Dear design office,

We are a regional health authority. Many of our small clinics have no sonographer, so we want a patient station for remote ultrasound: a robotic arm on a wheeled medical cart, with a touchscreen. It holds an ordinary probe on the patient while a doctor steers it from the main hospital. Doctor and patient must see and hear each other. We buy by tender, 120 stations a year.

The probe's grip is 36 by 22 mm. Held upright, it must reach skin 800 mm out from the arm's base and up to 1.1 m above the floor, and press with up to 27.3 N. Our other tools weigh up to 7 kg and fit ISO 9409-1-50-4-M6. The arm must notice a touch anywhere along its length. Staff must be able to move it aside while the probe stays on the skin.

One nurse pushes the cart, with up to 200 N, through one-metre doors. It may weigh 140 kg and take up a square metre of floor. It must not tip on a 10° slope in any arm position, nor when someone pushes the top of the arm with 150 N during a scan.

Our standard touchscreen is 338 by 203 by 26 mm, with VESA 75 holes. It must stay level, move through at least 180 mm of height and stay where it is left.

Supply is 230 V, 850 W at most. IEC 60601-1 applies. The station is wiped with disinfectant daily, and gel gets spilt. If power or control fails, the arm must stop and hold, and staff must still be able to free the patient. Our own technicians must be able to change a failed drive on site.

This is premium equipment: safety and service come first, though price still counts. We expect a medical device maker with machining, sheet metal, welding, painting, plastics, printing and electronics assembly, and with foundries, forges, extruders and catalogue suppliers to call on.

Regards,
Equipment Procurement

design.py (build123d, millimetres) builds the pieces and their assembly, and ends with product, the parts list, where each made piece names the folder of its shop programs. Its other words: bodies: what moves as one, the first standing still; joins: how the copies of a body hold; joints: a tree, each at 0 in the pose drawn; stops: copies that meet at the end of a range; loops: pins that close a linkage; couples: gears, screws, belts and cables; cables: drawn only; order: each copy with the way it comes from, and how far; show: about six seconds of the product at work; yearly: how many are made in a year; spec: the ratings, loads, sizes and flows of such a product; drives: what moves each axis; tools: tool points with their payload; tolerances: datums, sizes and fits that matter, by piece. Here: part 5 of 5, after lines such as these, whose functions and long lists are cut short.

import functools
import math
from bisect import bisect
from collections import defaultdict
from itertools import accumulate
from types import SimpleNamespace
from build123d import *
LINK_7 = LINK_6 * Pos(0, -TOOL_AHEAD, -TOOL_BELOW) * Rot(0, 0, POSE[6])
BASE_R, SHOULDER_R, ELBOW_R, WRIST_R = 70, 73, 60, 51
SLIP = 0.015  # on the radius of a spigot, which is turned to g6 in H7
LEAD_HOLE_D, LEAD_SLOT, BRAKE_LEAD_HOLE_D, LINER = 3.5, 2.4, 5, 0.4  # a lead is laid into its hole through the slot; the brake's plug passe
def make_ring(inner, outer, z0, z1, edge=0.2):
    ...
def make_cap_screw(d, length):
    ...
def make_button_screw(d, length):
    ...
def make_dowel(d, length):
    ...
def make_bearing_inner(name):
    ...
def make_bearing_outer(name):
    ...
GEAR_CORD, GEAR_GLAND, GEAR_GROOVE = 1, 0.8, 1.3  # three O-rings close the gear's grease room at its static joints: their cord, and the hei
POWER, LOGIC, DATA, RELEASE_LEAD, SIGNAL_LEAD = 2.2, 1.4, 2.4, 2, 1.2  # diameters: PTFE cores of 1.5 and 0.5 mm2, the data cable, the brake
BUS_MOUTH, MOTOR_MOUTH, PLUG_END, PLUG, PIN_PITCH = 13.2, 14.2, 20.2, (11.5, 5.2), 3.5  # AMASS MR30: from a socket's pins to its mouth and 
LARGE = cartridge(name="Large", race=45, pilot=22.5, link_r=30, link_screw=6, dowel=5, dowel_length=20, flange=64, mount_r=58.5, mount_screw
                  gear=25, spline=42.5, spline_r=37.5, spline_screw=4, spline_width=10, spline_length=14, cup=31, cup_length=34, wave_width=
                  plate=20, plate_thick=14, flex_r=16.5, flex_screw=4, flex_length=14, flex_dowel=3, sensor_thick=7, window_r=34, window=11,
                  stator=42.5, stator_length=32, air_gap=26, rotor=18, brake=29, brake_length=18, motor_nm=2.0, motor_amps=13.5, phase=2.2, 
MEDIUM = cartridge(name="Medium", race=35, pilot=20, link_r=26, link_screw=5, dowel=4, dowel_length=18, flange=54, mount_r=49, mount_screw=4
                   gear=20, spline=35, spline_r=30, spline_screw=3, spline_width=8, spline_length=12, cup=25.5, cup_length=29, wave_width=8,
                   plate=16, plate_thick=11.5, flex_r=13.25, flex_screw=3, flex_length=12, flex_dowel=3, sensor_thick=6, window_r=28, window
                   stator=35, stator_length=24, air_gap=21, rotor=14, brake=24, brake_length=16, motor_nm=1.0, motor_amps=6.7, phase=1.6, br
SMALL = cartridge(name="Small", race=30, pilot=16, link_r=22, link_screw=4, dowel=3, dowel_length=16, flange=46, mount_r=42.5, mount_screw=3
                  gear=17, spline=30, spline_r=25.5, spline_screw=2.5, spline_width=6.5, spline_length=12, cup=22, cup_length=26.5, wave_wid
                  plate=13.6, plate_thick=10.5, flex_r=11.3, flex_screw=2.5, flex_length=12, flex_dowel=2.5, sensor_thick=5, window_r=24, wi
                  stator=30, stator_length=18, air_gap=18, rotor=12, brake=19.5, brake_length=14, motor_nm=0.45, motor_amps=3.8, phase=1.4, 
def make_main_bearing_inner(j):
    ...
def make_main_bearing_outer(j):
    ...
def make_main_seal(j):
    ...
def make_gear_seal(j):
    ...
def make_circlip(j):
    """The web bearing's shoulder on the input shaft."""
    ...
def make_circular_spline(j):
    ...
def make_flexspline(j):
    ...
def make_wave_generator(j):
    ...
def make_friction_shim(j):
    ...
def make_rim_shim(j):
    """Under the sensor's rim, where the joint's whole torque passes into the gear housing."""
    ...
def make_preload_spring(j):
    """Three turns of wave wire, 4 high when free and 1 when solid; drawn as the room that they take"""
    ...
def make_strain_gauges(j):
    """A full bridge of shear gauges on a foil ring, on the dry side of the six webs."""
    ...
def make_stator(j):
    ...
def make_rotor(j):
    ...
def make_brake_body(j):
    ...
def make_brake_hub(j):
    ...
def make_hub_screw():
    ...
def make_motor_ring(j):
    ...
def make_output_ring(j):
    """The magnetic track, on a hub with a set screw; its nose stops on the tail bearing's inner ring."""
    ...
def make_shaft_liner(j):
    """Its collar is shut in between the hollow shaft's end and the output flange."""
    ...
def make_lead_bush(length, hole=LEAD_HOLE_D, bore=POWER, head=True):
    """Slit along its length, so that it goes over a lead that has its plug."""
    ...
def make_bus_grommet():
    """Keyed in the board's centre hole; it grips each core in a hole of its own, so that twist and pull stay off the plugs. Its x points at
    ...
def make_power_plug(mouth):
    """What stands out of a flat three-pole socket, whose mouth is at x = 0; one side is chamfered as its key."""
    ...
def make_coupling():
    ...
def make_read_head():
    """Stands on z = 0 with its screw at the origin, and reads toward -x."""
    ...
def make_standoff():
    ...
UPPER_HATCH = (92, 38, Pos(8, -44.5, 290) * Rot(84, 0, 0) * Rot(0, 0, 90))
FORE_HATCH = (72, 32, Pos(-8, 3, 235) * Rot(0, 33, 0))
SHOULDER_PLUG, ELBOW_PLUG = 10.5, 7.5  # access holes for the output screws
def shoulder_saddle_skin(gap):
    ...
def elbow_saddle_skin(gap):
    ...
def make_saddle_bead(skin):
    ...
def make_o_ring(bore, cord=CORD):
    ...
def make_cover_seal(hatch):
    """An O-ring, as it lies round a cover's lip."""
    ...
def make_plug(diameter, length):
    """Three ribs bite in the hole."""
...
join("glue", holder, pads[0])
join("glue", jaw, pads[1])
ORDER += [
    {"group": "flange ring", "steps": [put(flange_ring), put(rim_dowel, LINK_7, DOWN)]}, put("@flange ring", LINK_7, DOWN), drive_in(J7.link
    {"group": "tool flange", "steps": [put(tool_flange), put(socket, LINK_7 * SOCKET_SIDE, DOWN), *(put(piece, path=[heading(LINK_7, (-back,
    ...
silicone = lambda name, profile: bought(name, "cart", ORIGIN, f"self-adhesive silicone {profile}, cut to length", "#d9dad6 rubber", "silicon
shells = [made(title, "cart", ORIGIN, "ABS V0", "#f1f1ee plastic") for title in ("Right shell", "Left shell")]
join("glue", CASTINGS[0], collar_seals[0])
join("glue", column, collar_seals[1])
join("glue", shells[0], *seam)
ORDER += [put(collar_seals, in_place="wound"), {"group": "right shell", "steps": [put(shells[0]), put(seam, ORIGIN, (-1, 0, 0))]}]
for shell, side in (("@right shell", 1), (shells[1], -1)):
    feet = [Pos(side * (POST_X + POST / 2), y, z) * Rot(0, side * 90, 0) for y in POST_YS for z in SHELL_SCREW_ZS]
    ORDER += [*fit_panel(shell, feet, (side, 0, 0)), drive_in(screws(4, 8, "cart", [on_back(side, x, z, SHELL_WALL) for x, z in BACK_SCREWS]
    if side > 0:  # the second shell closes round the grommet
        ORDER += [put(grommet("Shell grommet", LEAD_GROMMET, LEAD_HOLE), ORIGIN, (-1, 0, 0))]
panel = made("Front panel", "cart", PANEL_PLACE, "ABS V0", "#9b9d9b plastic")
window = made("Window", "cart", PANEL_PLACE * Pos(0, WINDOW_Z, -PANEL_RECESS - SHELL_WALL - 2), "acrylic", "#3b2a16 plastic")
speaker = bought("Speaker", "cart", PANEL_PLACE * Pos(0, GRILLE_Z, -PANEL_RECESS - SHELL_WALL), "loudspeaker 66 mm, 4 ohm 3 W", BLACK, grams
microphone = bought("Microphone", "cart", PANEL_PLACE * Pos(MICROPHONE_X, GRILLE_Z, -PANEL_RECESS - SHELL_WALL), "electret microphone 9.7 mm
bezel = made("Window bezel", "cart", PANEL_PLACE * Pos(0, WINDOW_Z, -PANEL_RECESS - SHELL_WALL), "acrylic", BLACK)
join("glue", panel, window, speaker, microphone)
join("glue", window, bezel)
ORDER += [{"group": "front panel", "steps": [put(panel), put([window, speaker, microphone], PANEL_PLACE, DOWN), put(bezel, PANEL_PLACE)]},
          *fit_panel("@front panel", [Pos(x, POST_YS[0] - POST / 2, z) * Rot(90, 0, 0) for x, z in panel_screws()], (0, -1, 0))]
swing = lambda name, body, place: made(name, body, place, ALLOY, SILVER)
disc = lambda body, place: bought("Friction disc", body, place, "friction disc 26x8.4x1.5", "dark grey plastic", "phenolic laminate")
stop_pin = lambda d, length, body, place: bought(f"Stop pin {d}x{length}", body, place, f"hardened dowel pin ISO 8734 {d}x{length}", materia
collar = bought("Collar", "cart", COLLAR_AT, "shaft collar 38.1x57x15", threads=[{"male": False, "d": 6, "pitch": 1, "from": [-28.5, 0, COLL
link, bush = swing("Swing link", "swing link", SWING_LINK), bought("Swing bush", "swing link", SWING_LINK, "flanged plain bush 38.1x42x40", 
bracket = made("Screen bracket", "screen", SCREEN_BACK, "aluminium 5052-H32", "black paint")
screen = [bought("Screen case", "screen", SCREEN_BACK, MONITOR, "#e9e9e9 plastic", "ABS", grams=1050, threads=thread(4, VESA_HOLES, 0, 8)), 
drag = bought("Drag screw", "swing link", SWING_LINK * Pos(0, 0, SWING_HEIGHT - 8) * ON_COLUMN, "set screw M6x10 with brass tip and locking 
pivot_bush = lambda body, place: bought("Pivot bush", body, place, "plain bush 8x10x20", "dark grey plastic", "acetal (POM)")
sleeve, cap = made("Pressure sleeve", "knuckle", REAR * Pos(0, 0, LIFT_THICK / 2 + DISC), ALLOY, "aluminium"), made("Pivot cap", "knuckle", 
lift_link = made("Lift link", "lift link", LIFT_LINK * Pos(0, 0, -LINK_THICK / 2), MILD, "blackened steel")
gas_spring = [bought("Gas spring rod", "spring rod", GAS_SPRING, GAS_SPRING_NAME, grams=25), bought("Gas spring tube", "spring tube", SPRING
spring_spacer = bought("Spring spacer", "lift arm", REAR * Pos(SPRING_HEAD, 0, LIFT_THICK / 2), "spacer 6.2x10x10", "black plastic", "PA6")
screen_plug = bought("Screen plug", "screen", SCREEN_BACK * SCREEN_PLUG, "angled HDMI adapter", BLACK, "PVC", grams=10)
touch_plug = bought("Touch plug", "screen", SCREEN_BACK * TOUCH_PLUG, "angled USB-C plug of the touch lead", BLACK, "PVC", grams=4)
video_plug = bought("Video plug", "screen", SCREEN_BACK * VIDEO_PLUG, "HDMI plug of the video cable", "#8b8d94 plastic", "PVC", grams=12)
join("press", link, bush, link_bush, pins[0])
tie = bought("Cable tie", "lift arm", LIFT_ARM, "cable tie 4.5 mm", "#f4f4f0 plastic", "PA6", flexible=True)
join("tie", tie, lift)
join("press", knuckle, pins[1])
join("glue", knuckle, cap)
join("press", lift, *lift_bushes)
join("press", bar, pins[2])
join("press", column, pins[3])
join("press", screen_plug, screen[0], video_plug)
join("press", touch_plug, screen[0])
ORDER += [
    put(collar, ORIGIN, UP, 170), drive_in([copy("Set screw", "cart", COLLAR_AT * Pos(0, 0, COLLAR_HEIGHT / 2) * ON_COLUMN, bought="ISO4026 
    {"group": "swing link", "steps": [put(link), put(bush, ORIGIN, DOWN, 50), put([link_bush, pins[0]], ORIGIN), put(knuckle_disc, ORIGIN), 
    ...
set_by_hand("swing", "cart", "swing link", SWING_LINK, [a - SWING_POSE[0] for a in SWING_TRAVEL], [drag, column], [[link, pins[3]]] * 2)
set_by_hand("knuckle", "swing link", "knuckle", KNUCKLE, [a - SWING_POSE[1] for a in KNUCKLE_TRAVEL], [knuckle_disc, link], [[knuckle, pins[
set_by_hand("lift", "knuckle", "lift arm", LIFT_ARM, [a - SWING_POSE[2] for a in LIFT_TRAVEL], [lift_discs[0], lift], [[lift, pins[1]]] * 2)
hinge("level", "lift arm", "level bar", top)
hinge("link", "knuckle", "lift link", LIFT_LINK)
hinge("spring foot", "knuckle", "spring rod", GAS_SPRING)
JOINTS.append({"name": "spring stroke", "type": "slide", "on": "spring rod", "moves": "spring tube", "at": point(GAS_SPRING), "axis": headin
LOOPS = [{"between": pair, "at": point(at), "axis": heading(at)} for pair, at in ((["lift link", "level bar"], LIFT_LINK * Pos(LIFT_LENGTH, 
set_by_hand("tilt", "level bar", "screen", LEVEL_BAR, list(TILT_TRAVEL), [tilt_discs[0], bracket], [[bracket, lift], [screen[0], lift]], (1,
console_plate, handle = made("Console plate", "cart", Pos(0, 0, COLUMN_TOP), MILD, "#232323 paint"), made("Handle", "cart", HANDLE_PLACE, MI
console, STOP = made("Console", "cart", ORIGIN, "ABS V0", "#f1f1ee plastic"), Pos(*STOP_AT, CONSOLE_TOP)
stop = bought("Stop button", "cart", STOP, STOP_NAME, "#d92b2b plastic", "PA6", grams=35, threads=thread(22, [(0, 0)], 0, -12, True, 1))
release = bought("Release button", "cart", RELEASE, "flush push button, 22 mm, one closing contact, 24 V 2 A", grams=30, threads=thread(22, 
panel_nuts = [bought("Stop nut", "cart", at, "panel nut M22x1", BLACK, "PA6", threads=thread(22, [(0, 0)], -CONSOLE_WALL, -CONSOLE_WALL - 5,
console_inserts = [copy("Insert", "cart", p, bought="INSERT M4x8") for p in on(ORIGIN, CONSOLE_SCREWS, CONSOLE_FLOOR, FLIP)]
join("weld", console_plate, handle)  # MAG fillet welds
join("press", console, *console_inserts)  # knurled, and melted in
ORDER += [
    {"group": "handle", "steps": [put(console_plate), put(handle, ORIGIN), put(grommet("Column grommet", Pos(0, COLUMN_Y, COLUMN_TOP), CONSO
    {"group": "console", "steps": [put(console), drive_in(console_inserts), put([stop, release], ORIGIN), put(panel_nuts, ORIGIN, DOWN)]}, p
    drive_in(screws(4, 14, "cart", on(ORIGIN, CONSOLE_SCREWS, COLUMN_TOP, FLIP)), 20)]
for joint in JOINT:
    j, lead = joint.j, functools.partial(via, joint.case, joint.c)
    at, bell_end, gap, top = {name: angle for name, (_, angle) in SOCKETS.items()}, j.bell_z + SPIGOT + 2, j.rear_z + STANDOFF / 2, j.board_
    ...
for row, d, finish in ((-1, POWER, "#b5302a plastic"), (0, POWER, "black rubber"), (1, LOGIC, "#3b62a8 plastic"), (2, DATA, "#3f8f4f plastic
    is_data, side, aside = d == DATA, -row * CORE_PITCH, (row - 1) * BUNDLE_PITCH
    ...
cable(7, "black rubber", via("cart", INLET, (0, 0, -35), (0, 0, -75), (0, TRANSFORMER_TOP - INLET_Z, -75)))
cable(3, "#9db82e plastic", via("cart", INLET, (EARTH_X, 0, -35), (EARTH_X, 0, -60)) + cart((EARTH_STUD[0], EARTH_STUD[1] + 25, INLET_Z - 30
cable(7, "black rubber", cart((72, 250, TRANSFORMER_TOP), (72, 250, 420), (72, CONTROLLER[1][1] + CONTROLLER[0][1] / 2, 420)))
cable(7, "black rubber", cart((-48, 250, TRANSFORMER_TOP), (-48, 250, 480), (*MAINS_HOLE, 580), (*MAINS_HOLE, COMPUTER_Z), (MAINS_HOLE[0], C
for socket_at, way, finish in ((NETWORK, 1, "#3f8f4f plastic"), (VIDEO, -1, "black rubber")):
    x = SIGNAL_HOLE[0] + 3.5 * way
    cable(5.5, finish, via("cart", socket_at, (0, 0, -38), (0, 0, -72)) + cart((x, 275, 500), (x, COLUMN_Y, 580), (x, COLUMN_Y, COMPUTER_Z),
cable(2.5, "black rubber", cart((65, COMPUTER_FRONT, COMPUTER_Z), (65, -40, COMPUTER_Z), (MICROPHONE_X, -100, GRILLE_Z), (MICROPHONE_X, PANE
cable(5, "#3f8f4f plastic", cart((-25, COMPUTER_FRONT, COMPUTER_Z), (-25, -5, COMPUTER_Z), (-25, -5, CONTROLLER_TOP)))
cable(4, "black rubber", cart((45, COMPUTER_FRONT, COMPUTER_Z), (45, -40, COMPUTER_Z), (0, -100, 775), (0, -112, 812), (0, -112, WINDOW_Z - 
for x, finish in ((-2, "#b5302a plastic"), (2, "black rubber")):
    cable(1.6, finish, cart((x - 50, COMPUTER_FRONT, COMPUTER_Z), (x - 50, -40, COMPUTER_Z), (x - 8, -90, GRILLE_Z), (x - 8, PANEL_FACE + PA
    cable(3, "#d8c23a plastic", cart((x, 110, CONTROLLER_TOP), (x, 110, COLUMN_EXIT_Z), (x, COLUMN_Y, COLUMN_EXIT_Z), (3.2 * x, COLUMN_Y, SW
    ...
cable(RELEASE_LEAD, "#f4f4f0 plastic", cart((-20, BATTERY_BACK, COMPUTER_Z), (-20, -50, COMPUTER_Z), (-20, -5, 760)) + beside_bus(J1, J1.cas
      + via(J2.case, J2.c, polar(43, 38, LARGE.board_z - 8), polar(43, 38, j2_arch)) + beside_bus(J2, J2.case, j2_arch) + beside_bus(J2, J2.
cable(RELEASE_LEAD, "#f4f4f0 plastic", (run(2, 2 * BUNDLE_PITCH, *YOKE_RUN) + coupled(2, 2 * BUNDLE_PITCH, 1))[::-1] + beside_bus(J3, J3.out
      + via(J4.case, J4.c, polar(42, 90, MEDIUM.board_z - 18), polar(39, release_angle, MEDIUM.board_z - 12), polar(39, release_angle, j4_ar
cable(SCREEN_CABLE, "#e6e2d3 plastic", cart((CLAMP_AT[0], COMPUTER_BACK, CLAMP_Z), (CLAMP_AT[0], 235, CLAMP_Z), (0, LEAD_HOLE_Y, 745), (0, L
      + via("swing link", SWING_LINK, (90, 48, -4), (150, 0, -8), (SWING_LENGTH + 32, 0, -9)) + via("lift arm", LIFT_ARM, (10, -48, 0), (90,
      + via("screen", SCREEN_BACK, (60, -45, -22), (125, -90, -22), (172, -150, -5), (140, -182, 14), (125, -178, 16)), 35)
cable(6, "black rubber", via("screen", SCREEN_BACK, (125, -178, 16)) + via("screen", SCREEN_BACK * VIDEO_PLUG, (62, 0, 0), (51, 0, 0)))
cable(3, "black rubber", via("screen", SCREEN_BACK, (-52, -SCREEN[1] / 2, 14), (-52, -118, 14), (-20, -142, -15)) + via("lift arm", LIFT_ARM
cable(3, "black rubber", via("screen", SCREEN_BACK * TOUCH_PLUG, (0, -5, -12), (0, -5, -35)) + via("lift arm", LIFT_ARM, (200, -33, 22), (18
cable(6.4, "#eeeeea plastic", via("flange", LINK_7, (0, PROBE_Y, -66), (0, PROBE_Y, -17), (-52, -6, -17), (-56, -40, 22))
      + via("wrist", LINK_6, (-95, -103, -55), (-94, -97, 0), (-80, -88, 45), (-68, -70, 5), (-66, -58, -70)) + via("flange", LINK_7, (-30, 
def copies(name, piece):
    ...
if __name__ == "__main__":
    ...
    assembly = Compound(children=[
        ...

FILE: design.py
        *copies("Large motor encoder ring", make_motor_ring(LARGE)),  # Large motor encoder ring
        *copies("Large output encoder ring", make_output_ring(LARGE)),  # Large output encoder ring
        *copies("Set screw M2x3", make_set_screw(2, 3, 0.9)),  # Set screw M2x3
        *copies("Hub screw", make_hub_screw()),  # Hub screw
        *copies("Read head", make_read_head()),  # Read head
        *copies("Standoff", make_standoff()),  # Standoff
        *copies("Bearing 6805 inner", make_bearing_inner("6805")),  # Bearing 6805 inner
        *copies("Bearing 6805 outer", make_bearing_outer("6805")),  # Bearing 6805 outer
        *copies("Bearing 6804 inner", make_bearing_inner("6804")),  # Bearing 6804 inner
        *copies("Bearing 6804 outer", make_bearing_outer("6804")),  # Bearing 6804 outer
        *copies("Large shaft liner", make_shaft_liner(LARGE)),  # Large shaft liner
        *copies("Lead bush 9", make_lead_bush(9)),  # Lead bush 9
        *copies("Lead bush 10", make_lead_bush(10, BRAKE_LEAD_HOLE_D, SIGNAL_LEAD, head=False)),  # Lead bush 10
        *copies("Bus grommet", make_bus_grommet()),  # Bus grommet
        *copies("Motor plug", make_power_plug(MOTOR_MOUTH)),  # Motor plug
        *copies("Bus plug", make_power_plug(BUS_MOUTH)),  # Bus plug
        *copies("Medium main bearing inner", make_main_bearing_inner(MEDIUM)),  # Medium main bearing inner
        *copies("Medium main bearing outer", make_main_bearing_outer(MEDIUM)),  # Medium main bearing outer
        *copies("Medium main seal", make_main_seal(MEDIUM)),  # Medium main seal
        *copies("Medium gear seal", make_gear_seal(MEDIUM)),  # Medium gear seal
        *copies("Medium circlip", make_circlip(MEDIUM)),  # Medium circlip
        *copies("Medium circular spline", make_circular_spline(MEDIUM)),  # Medium circular spline
        *copies("Medium flexspline", make_flexspline(MEDIUM)),  # Medium flexspline
        *copies("Medium wave generator", make_wave_generator(MEDIUM)),  # Medium wave generator
        *copies("Medium friction shim", make_friction_shim(MEDIUM)),  # Medium friction shim
        *copies("Medium rim shim", make_rim_shim(MEDIUM)),  # Medium rim shim
        *copies("Medium preload spring", make_preload_spring(MEDIUM)),  # Medium preload spring
        *copies("Medium strain gauges", make_strain_gauges(MEDIUM)),  # Medium strain gauges
        *copies("Medium stator", make_stator(MEDIUM)),  # Medium stator
        *copies("Medium rotor", make_rotor(MEDIUM)),  # Medium rotor
        *copies("Medium brake", make_brake_body(MEDIUM)),  # Medium brake
        *copies("Medium brake hub", make_brake_hub(MEDIUM)),  # Medium brake hub
        *copies("Medium motor encoder ring", make_motor_ring(MEDIUM)),  # Medium motor encoder ring
        *copies("Medium output encoder ring", make_output_ring(MEDIUM)),  # Medium output encoder ring
        *copies("Bearing 6802 inner", make_bearing_inner("6802")),  # Bearing 6802 inner
        *copies("Bearing 6802 outer", make_bearing_outer("6802")),  # Bearing 6802 outer
        *copies("Medium shaft liner", make_shaft_liner(MEDIUM)),  # Medium shaft liner
        *copies("Lead bush 8", make_lead_bush(8, BRAKE_LEAD_HOLE_D, SIGNAL_LEAD, head=False)),  # Lead bush 8
        *copies("Small main bearing inner", make_main_bearing_inner(SMALL)),  # Small main bearing inner
        *copies("Small main bearing outer", make_main_bearing_outer(SMALL)),  # Small main bearing outer
        *copies("Small main seal", make_main_seal(SMALL)),  # Small main seal
        *copies("Small gear seal", make_gear_seal(SMALL)),  # Small gear seal
        *copies("Small circlip", make_circlip(SMALL)),  # Small circlip
        *copies("Small circular spline", make_circular_spline(SMALL)),  # Small circular spline
        *copies("Small flexspline", make_flexspline(SMALL)),  # Small flexspline
        *copies("Small wave generator", make_wave_generator(SMALL)),  # Small wave generator
        *copies("Small friction shim", make_friction_shim(SMALL)),  # Small friction shim
        *copies("Small rim shim", make_rim_shim(SMALL)),  # Small rim shim
        *copies("Small preload spring", make_preload_spring(SMALL)),  # Small preload spring
        *copies("Small strain gauges", make_strain_gauges(SMALL)),  # Small strain gauges
        *copies("Small stator", make_stator(SMALL)),  # Small stator
        *copies("Small rotor", make_rotor(SMALL)),  # Small rotor
        *copies("Small brake", make_brake_body(SMALL)),  # Small brake
        *copies("Small brake hub", make_brake_hub(SMALL)),  # Small brake hub
        *copies("Small motor encoder ring", make_motor_ring(SMALL)),  # Small motor encoder ring
        *copies("Small output encoder ring", make_output_ring(SMALL)),  # Small output encoder ring
        *copies("Bearing 6803 inner", make_bearing_inner("6803")),  # Bearing 6803 inner
        *copies("Bearing 6803 outer", make_bearing_outer("6803")),  # Bearing 6803 outer
        *copies("Bearing 6801 inner", make_bearing_inner("6801")),  # Bearing 6801 inner
        *copies("Bearing 6801 outer", make_bearing_outer("6801")),  # Bearing 6801 outer
        *copies("Small shaft liner", make_shaft_liner(SMALL)),  # Small shaft liner
        *copies("Shoulder plug", make_plug(SHOULDER_PLUG, 4)),  # Shoulder plug
        *copies("Elbow plug", make_plug(ELBOW_PLUG, 5)),  # Elbow plug
        *copies("Bus coupling", make_coupling()),  # Bus coupling
        *copies("O-ring 102x2", make_o_ring(102)),  # O-ring 102x2
        *copies("O-ring 86x2", make_o_ring(86)),  # O-ring 86x2
        *copies("O-ring 63x2", make_o_ring(63)),  # O-ring 63x2
        *copies("O-ring 78x2", make_o_ring(78)),  # O-ring 78x2
        *copies("O-ring 57x1", make_o_ring(57, GEAR_CORD)),  # O-ring 57x1
        *copies("O-ring 58x1", make_o_ring(58, GEAR_CORD)),  # O-ring 58x1
        *copies("O-ring 67x1", make_o_ring(67, GEAR_CORD)),  # O-ring 67x1
        *copies("O-ring 68x1", make_o_ring(68, GEAR_CORD)),  # O-ring 68x1
        *copies("O-ring 78x1", make_o_ring(78, GEAR_CORD)),  # O-ring 78x1
        *copies("O-ring 83x1", make_o_ring(83, GEAR_CORD)),  # O-ring 83x1
        *copies("O-ring 87x1", make_o_ring(87, GEAR_CORD)),  # O-ring 87x1
        *copies("O-ring 88x1", make_o_ring(88, GEAR_CORD)),  # O-ring 88x1
        *copies("O-ring 108x1", make_o_ring(108, GEAR_CORD)),  # O-ring 108x1
        *copies("Upper arm cover seal", make_cover_seal(UPPER_HATCH)),  # Upper arm cover seal
        *copies("Forearm cover seal", make_cover_seal(FORE_HATCH)),  # Forearm cover seal
        *copies("Shoulder saddle bead", make_saddle_bead(shoulder_saddle_skin)),  # Shoulder saddle bead
        *copies("Elbow saddle bead", make_saddle_bead(elbow_saddle_skin)),  # Elbow saddle bead
        *copies("Probe", make_probe()),  # Probe
        *copies("Insert", make_insert()),  # Insert
        *copies("Thumb screw", make_thumb_screw()),  # Thumb screw
        *copies("Tool socket", make_tool_socket()),  # Tool socket
        *copies("Socket nut", make_socket_nut()),  # Socket nut
        *copies("Tool plug", make_tool_plug()),  # Tool plug
        *copies("Base seal", make_collar_seal(BASE_HOLE, BASE_R, 0)),  # Base seal
        *copies("Column seal", make_collar_seal(COLUMN_HOLE, COLUMN / 2, COLUMN_Y)),  # Column seal
        *copies("Seam seal front", make_seam_seal(0)),  # Seam seal front
        *copies("Seam seal deck", make_seam_seal(1)),  # Seam seal deck
        *copies("Seam seal hump", make_seam_seal(2)),  # Seam seal hump
        *copies("Seam seal back", make_seam_seal(3)),  # Seam seal back
        *copies("Rivet nut", make_rivet_nut()),  # Rivet nut
        *copies("Spacer", make_spacer()),  # Spacer
        *copies("Shell grommet", make_grommet(LEAD_HOLE, SHELL_WALL + 0.4, 12.5)),  # Shell grommet
        *copies("Speaker", make_speaker()),  # Speaker
        *copies("Microphone", make_microphone()),  # Microphone
        *copies("Collar", make_collar()),  # Collar
        *copies("Swing bush", make_swing_bush()),  # Swing bush
        *copies("Screen case", make_screen_case()),  # Screen case
        *copies("Screen glass", make_screen_glass()),  # Screen glass
        *copies("Drag screw", make_set_screw()),  # Drag screw
        *copies("Friction disc", make_ring(4.2, DISC_R, 0, DISC, 0)),  # Friction disc
        *copies("Pivot bush", make_pivot_bush()),  # Pivot bush
        *copies("Stop pin 6x20", make_dowel(6, 20)),  # Stop pin 6x20
        *copies("Stop pin 6x45", make_dowel(6, 45)),  # Stop pin 6x45
        *copies("Stop pin 8x55", make_dowel(8, 55)),  # Stop pin 8x55
        *copies("Gas spring rod", make_gas_spring(SPRING_ROD, 3)),  # Gas spring rod
        *copies("Gas spring tube", make_gas_spring(SPRING_TUBE, 7.5, 3.05)),  # Gas spring tube
        *copies("Spring spacer", make_ring(3.1, 5, 0, 10, 0)),  # Spring spacer
        *copies("Screen plug", make_screen_plug()),  # Screen plug
        *copies("Touch plug", make_touch_plug()),  # Touch plug
        *copies("Video plug", make_video_plug()),  # Video plug
        *copies("Cable tie", make_cable_tie()),  # Cable tie
        *copies("Set screw", make_set_screw()),  # Set screw
        *copies("Disc springs", make_ring(4.1, 8, 0, STACK, 0)),  # Disc springs
        *copies("Stop button", make_stop_button()),  # Stop button
        *copies("Release button", make_release_button()),  # Release button
        *copies("Stop nut", make_stop_nut()),  # Stop nut
        *copies("Column grommet", make_grommet(CONSOLE_HOLE, CONSOLE_PLATE, 11.5)),  # Column grommet
        *copies("Button screw M3x6", make_button_screw(3, 6)),  # Button screw M3x6
        *copies("Button screw M3x8", make_button_screw(3, 8)),  # Button screw M3x8
        *copies("Button screw M4x10", make_button_screw(4, 10)),  # Button screw M4x10
        *copies("Button screw M4x16", make_button_screw(4, 16)),  # Button screw M4x16
        *copies("Button screw M4x8", make_button_screw(4, 8)),  # Button screw M4x8
        *copies("Dowel 2.5x12", make_dowel(2.5, 12)),  # Dowel 2.5x12
        *copies("Dowel 3x10", make_dowel(3, 10)),  # Dowel 3x10
        *copies("Dowel 3x12", make_dowel(3, 12)),  # Dowel 3x12
        *copies("Dowel 3x16", make_dowel(3, 16)),  # Dowel 3x16
        *copies("Dowel 3x6", make_dowel(3, 6)),  # Dowel 3x6
        *copies("Dowel 4x10", make_dowel(4, 10)),  # Dowel 4x10
        *copies("Dowel 4x18", make_dowel(4, 18)),  # Dowel 4x18
        *copies("Dowel 5x16", make_dowel(5, 16)),  # Dowel 5x16
        *copies("Dowel 5x20", make_dowel(5, 20)),  # Dowel 5x20
        *copies("Dowel 6x12", make_dowel(6, 12)),  # Dowel 6x12
        *copies("Dowel 6x20", make_dowel(6, 20)),  # Dowel 6x20
        *copies("Screw M10x30", make_cap_screw(10, 30)),  # Screw M10x30
        *copies("Screw M2.5x12", make_cap_screw(2.5, 12)),  # Screw M2.5x12
        *copies("Screw M2.5x6", make_cap_screw(2.5, 6)),  # Screw M2.5x6
        *copies("Screw M2.5x8", make_cap_screw(2.5, 8)),  # Screw M2.5x8
        *copies("Screw M2x6", make_cap_screw(2, 6)),  # Screw M2x6
        *copies("Screw M3x12", make_cap_screw(3, 12)),  # Screw M3x12
        *copies("Screw M3x16", make_cap_screw(3, 16)),  # Screw M3x16
        *copies("Screw M3x25", make_cap_screw(3, 25)),  # Screw M3x25
        *copies("Screw M3x6", make_cap_screw(3, 6)),  # Screw M3x6
        *copies("Screw M3x8", make_cap_screw(3, 8)),  # Screw M3x8
        *copies("Screw M4x14", make_cap_screw(4, 14)),  # Screw M4x14
        *copies("Screw M4x16", make_cap_screw(4, 16)),  # Screw M4x16
        *copies("Screw M4x20", make_cap_screw(4, 20)),  # Screw M4x20
        *copies("Screw M4x25", make_cap_screw(4, 25)),  # Screw M4x25
        *copies("Screw M4x6", make_cap_screw(4, 6)),  # Screw M4x6
        *copies("Screw M4x8", make_cap_screw(4, 8)),  # Screw M4x8
        *copies("Screw M5x12", make_cap_screw(5, 12)),  # Screw M5x12
        *copies("Screw M5x16", make_cap_screw(5, 16)),  # Screw M5x16
        *copies("Screw M5x25", make_cap_screw(5, 25)),  # Screw M5x25
        *copies("Screw M5x30", make_cap_screw(5, 30)),  # Screw M5x30
        *copies("Screw M6x16", make_cap_screw(6, 16)),  # Screw M6x16
        *copies("Screw M6x20", make_cap_screw(6, 20)),  # Screw M6x20
        *copies("Screw M6x25", make_cap_screw(6, 25)),  # Screw M6x25
        *copies("Screw M8x22", make_cap_screw(8, 22)),  # Screw M8x22
        *copies("Sealing screw M2.5x12", make_cap_screw(2.5, 12)),  # Sealing screw M2.5x12
        *copies("Sealing screw M3x12", make_cap_screw(3, 12)),  # Sealing screw M3x12
        *copies("Sealing screw M4x14", make_cap_screw(4, 14)),  # Sealing screw M4x14
        *copies("Shoulder screw 6x10", make_shoulder_screw(6, 10)),  # Shoulder screw 6x10
        *copies("Shoulder screw 6x20", make_shoulder_screw(6, 20)),  # Shoulder screw 6x20
        *copies("Shoulder screw 8x16", make_shoulder_screw(8, 16)),  # Shoulder screw 8x16
        *copies("Shoulder screw 8x40", make_shoulder_screw(8, 40)),  # Shoulder screw 8x40
        *copies("Shoulder screw 8x50", make_shoulder_screw(8, 50)),  # Shoulder screw 8x50
    ])

product = {
    "name": "Remote ultrasound robot, patient station",
    "yearly": 120,
    "pieces": PIECES,
    "bodies": dict(BODIES),
    "joins": JOINS,
    "tolerances": {"together": [["Tool flange", "Flange ring"], *([f"{j.name} mounting plate", f"{j.name} torque sensor"] for j in (LARGE, MEDIUM, SMALL))],  # their dowel holes are finish-reamed in pairs
                   **{name: {"features": [{"at": [0, 0, 2], "d": register, "position": TOOL_POSITION}, {"at": [0, TOOL_BOLT_R, z], "position": TOOL_POSITION}]}
                      for name, register, z in (("Tool flange", 2 * TOOL_RECESS_R, TOOL_RECESS / 2), ("Holder adapter", 2 * (TOOL_RECESS_R - SLIP), -ADAPTER / 2))}},
    "joints": JOINTS,
    "stops": STOPS,
    "loops": LOOPS,
    "couples": COUPLES,
    # The speeds are each joint's own; on the cart the controller keeps the tool under 1 m/s and all motors together under 500 W, and closes the brakes for long holds with a heavy tool.
    "drives": DRIVES,
    "tools": [{"on": tool_flange, "at": point(LINK_7), "payload_kg": 7}],

    # Rails. Mains: 230 V 6 A from the inlet (switch, two fuses; earth to its own stud) through the isolating transformer to controller and computer.
    # 48 V 15 A, for the motors alone: from the controller's fuse, precharge and two safety contactors along the red and black bus cores (1.5 mm2) from board to board.
    # 24 V 5 A, for logic, brakes and tool socket: from the controller's own fuse, through the second poles of the same two contactors, along the blue core (0.5 mm2).
    # Each drive board fuses its logic (fed from either rail) and its brake with 1 A, and makes 12 V 0.6 A for its gate drivers, 5 V 0.6 A for its encoders and 3.3 V for its processor and gauges.
    # Each motor: its board's three-phase bridge and three orange cores. J1 and J2: 0.15 N m/A, so 13.5 A rated, 19 A peak and 40 V of back EMF at 150 deg/s, on 1.5 mm2; J3 and J4: 6.7 and 9.5 A on 0.75; the wrist: 3.8 and 4.2 A on 0.5.
    # Each brake: 24 V 0.4 A through two switches in series on its board, red lead. The processor, under a watchdog, holds one and the 48 V rail the other; a suppressor diode across the coil lets it close in about 15 ms.
    # Motor and output encoders: the board's two SSI inputs, blue leads. Torque sensor: the board's bridge amplifier, yellow lead.
    # Data: the green bus cable (RS-485) from the controller through every board to the tool socket, and green network cable from the computer.
    # Stop button: two opening contacts on 24 V 2 A, a yellow two-core cable for each down the column. The drives halt and hold the arm while the brakes close; after 0.3 s the safety relay drops both contactors.
    # That takes the supply from motors and brakes together, so every brake closes whatever a processor does. A mains failure does the same.
    # Release button: one contact, two blue cores down the column to its own fused 24 V battery; from there the white two-core cable goes straight to the coil of J4's brake, past controller, bus and processors.
    # While it is held the forearm is lifted off the patient by hand, with the probe against about 60 N of its weight and the gear's drag.
    # With 7 kg on the flange it is up to 178 N, so the button has yet to move to the forearm. The holder's two thumb screws free the probe with no current at all.
    # Computer: 12 V 3 A and video to the screen and USB from its touch panel (spiral wrap), USB 5 V to the depth camera, 3 W to the speaker, the microphone's lead, and a cable to each socket on the inlet plate:
    # network to the remote doctor, and video from the scanner. The only fan is inside the controller.
    "cables": CABLES,
    "order": ORDER,
    "show": [
        {"move": {"J2": 6, "J4": -4, "J6": -2}, "seconds": 0.8},
        {"move": {"J1": 22, "J3": -12, "J5": 12, "J7": 40}, "seconds": 1.3},
        {"move": {"J1": -14, "J3": 10, "J5": -14, "J6": 12, "J7": -90}, "seconds": 1.5},
        {"move": {"J1": 0, "J2": 22, "J3": 0, "J4": -42, "J5": 0, "J6": 20, "J7": 95}, "seconds": 1.5},
        {"move": {"J2": 0, "J4": 0, "J6": 0, "J7": 0}, "seconds": 1.2},
    ],
    "spec": {"grams": 132000, "volts": 230, "watts": 850, "mates": [[tool_flange, "PCD 50"], [bracket, "VESA 75"]], "loads": [{"on": holder, "newtons": 27.3, "way": heading(LINK_7)}, {"on": handle, "newtons": 200, "way": [0, -1, 0]}]},
}
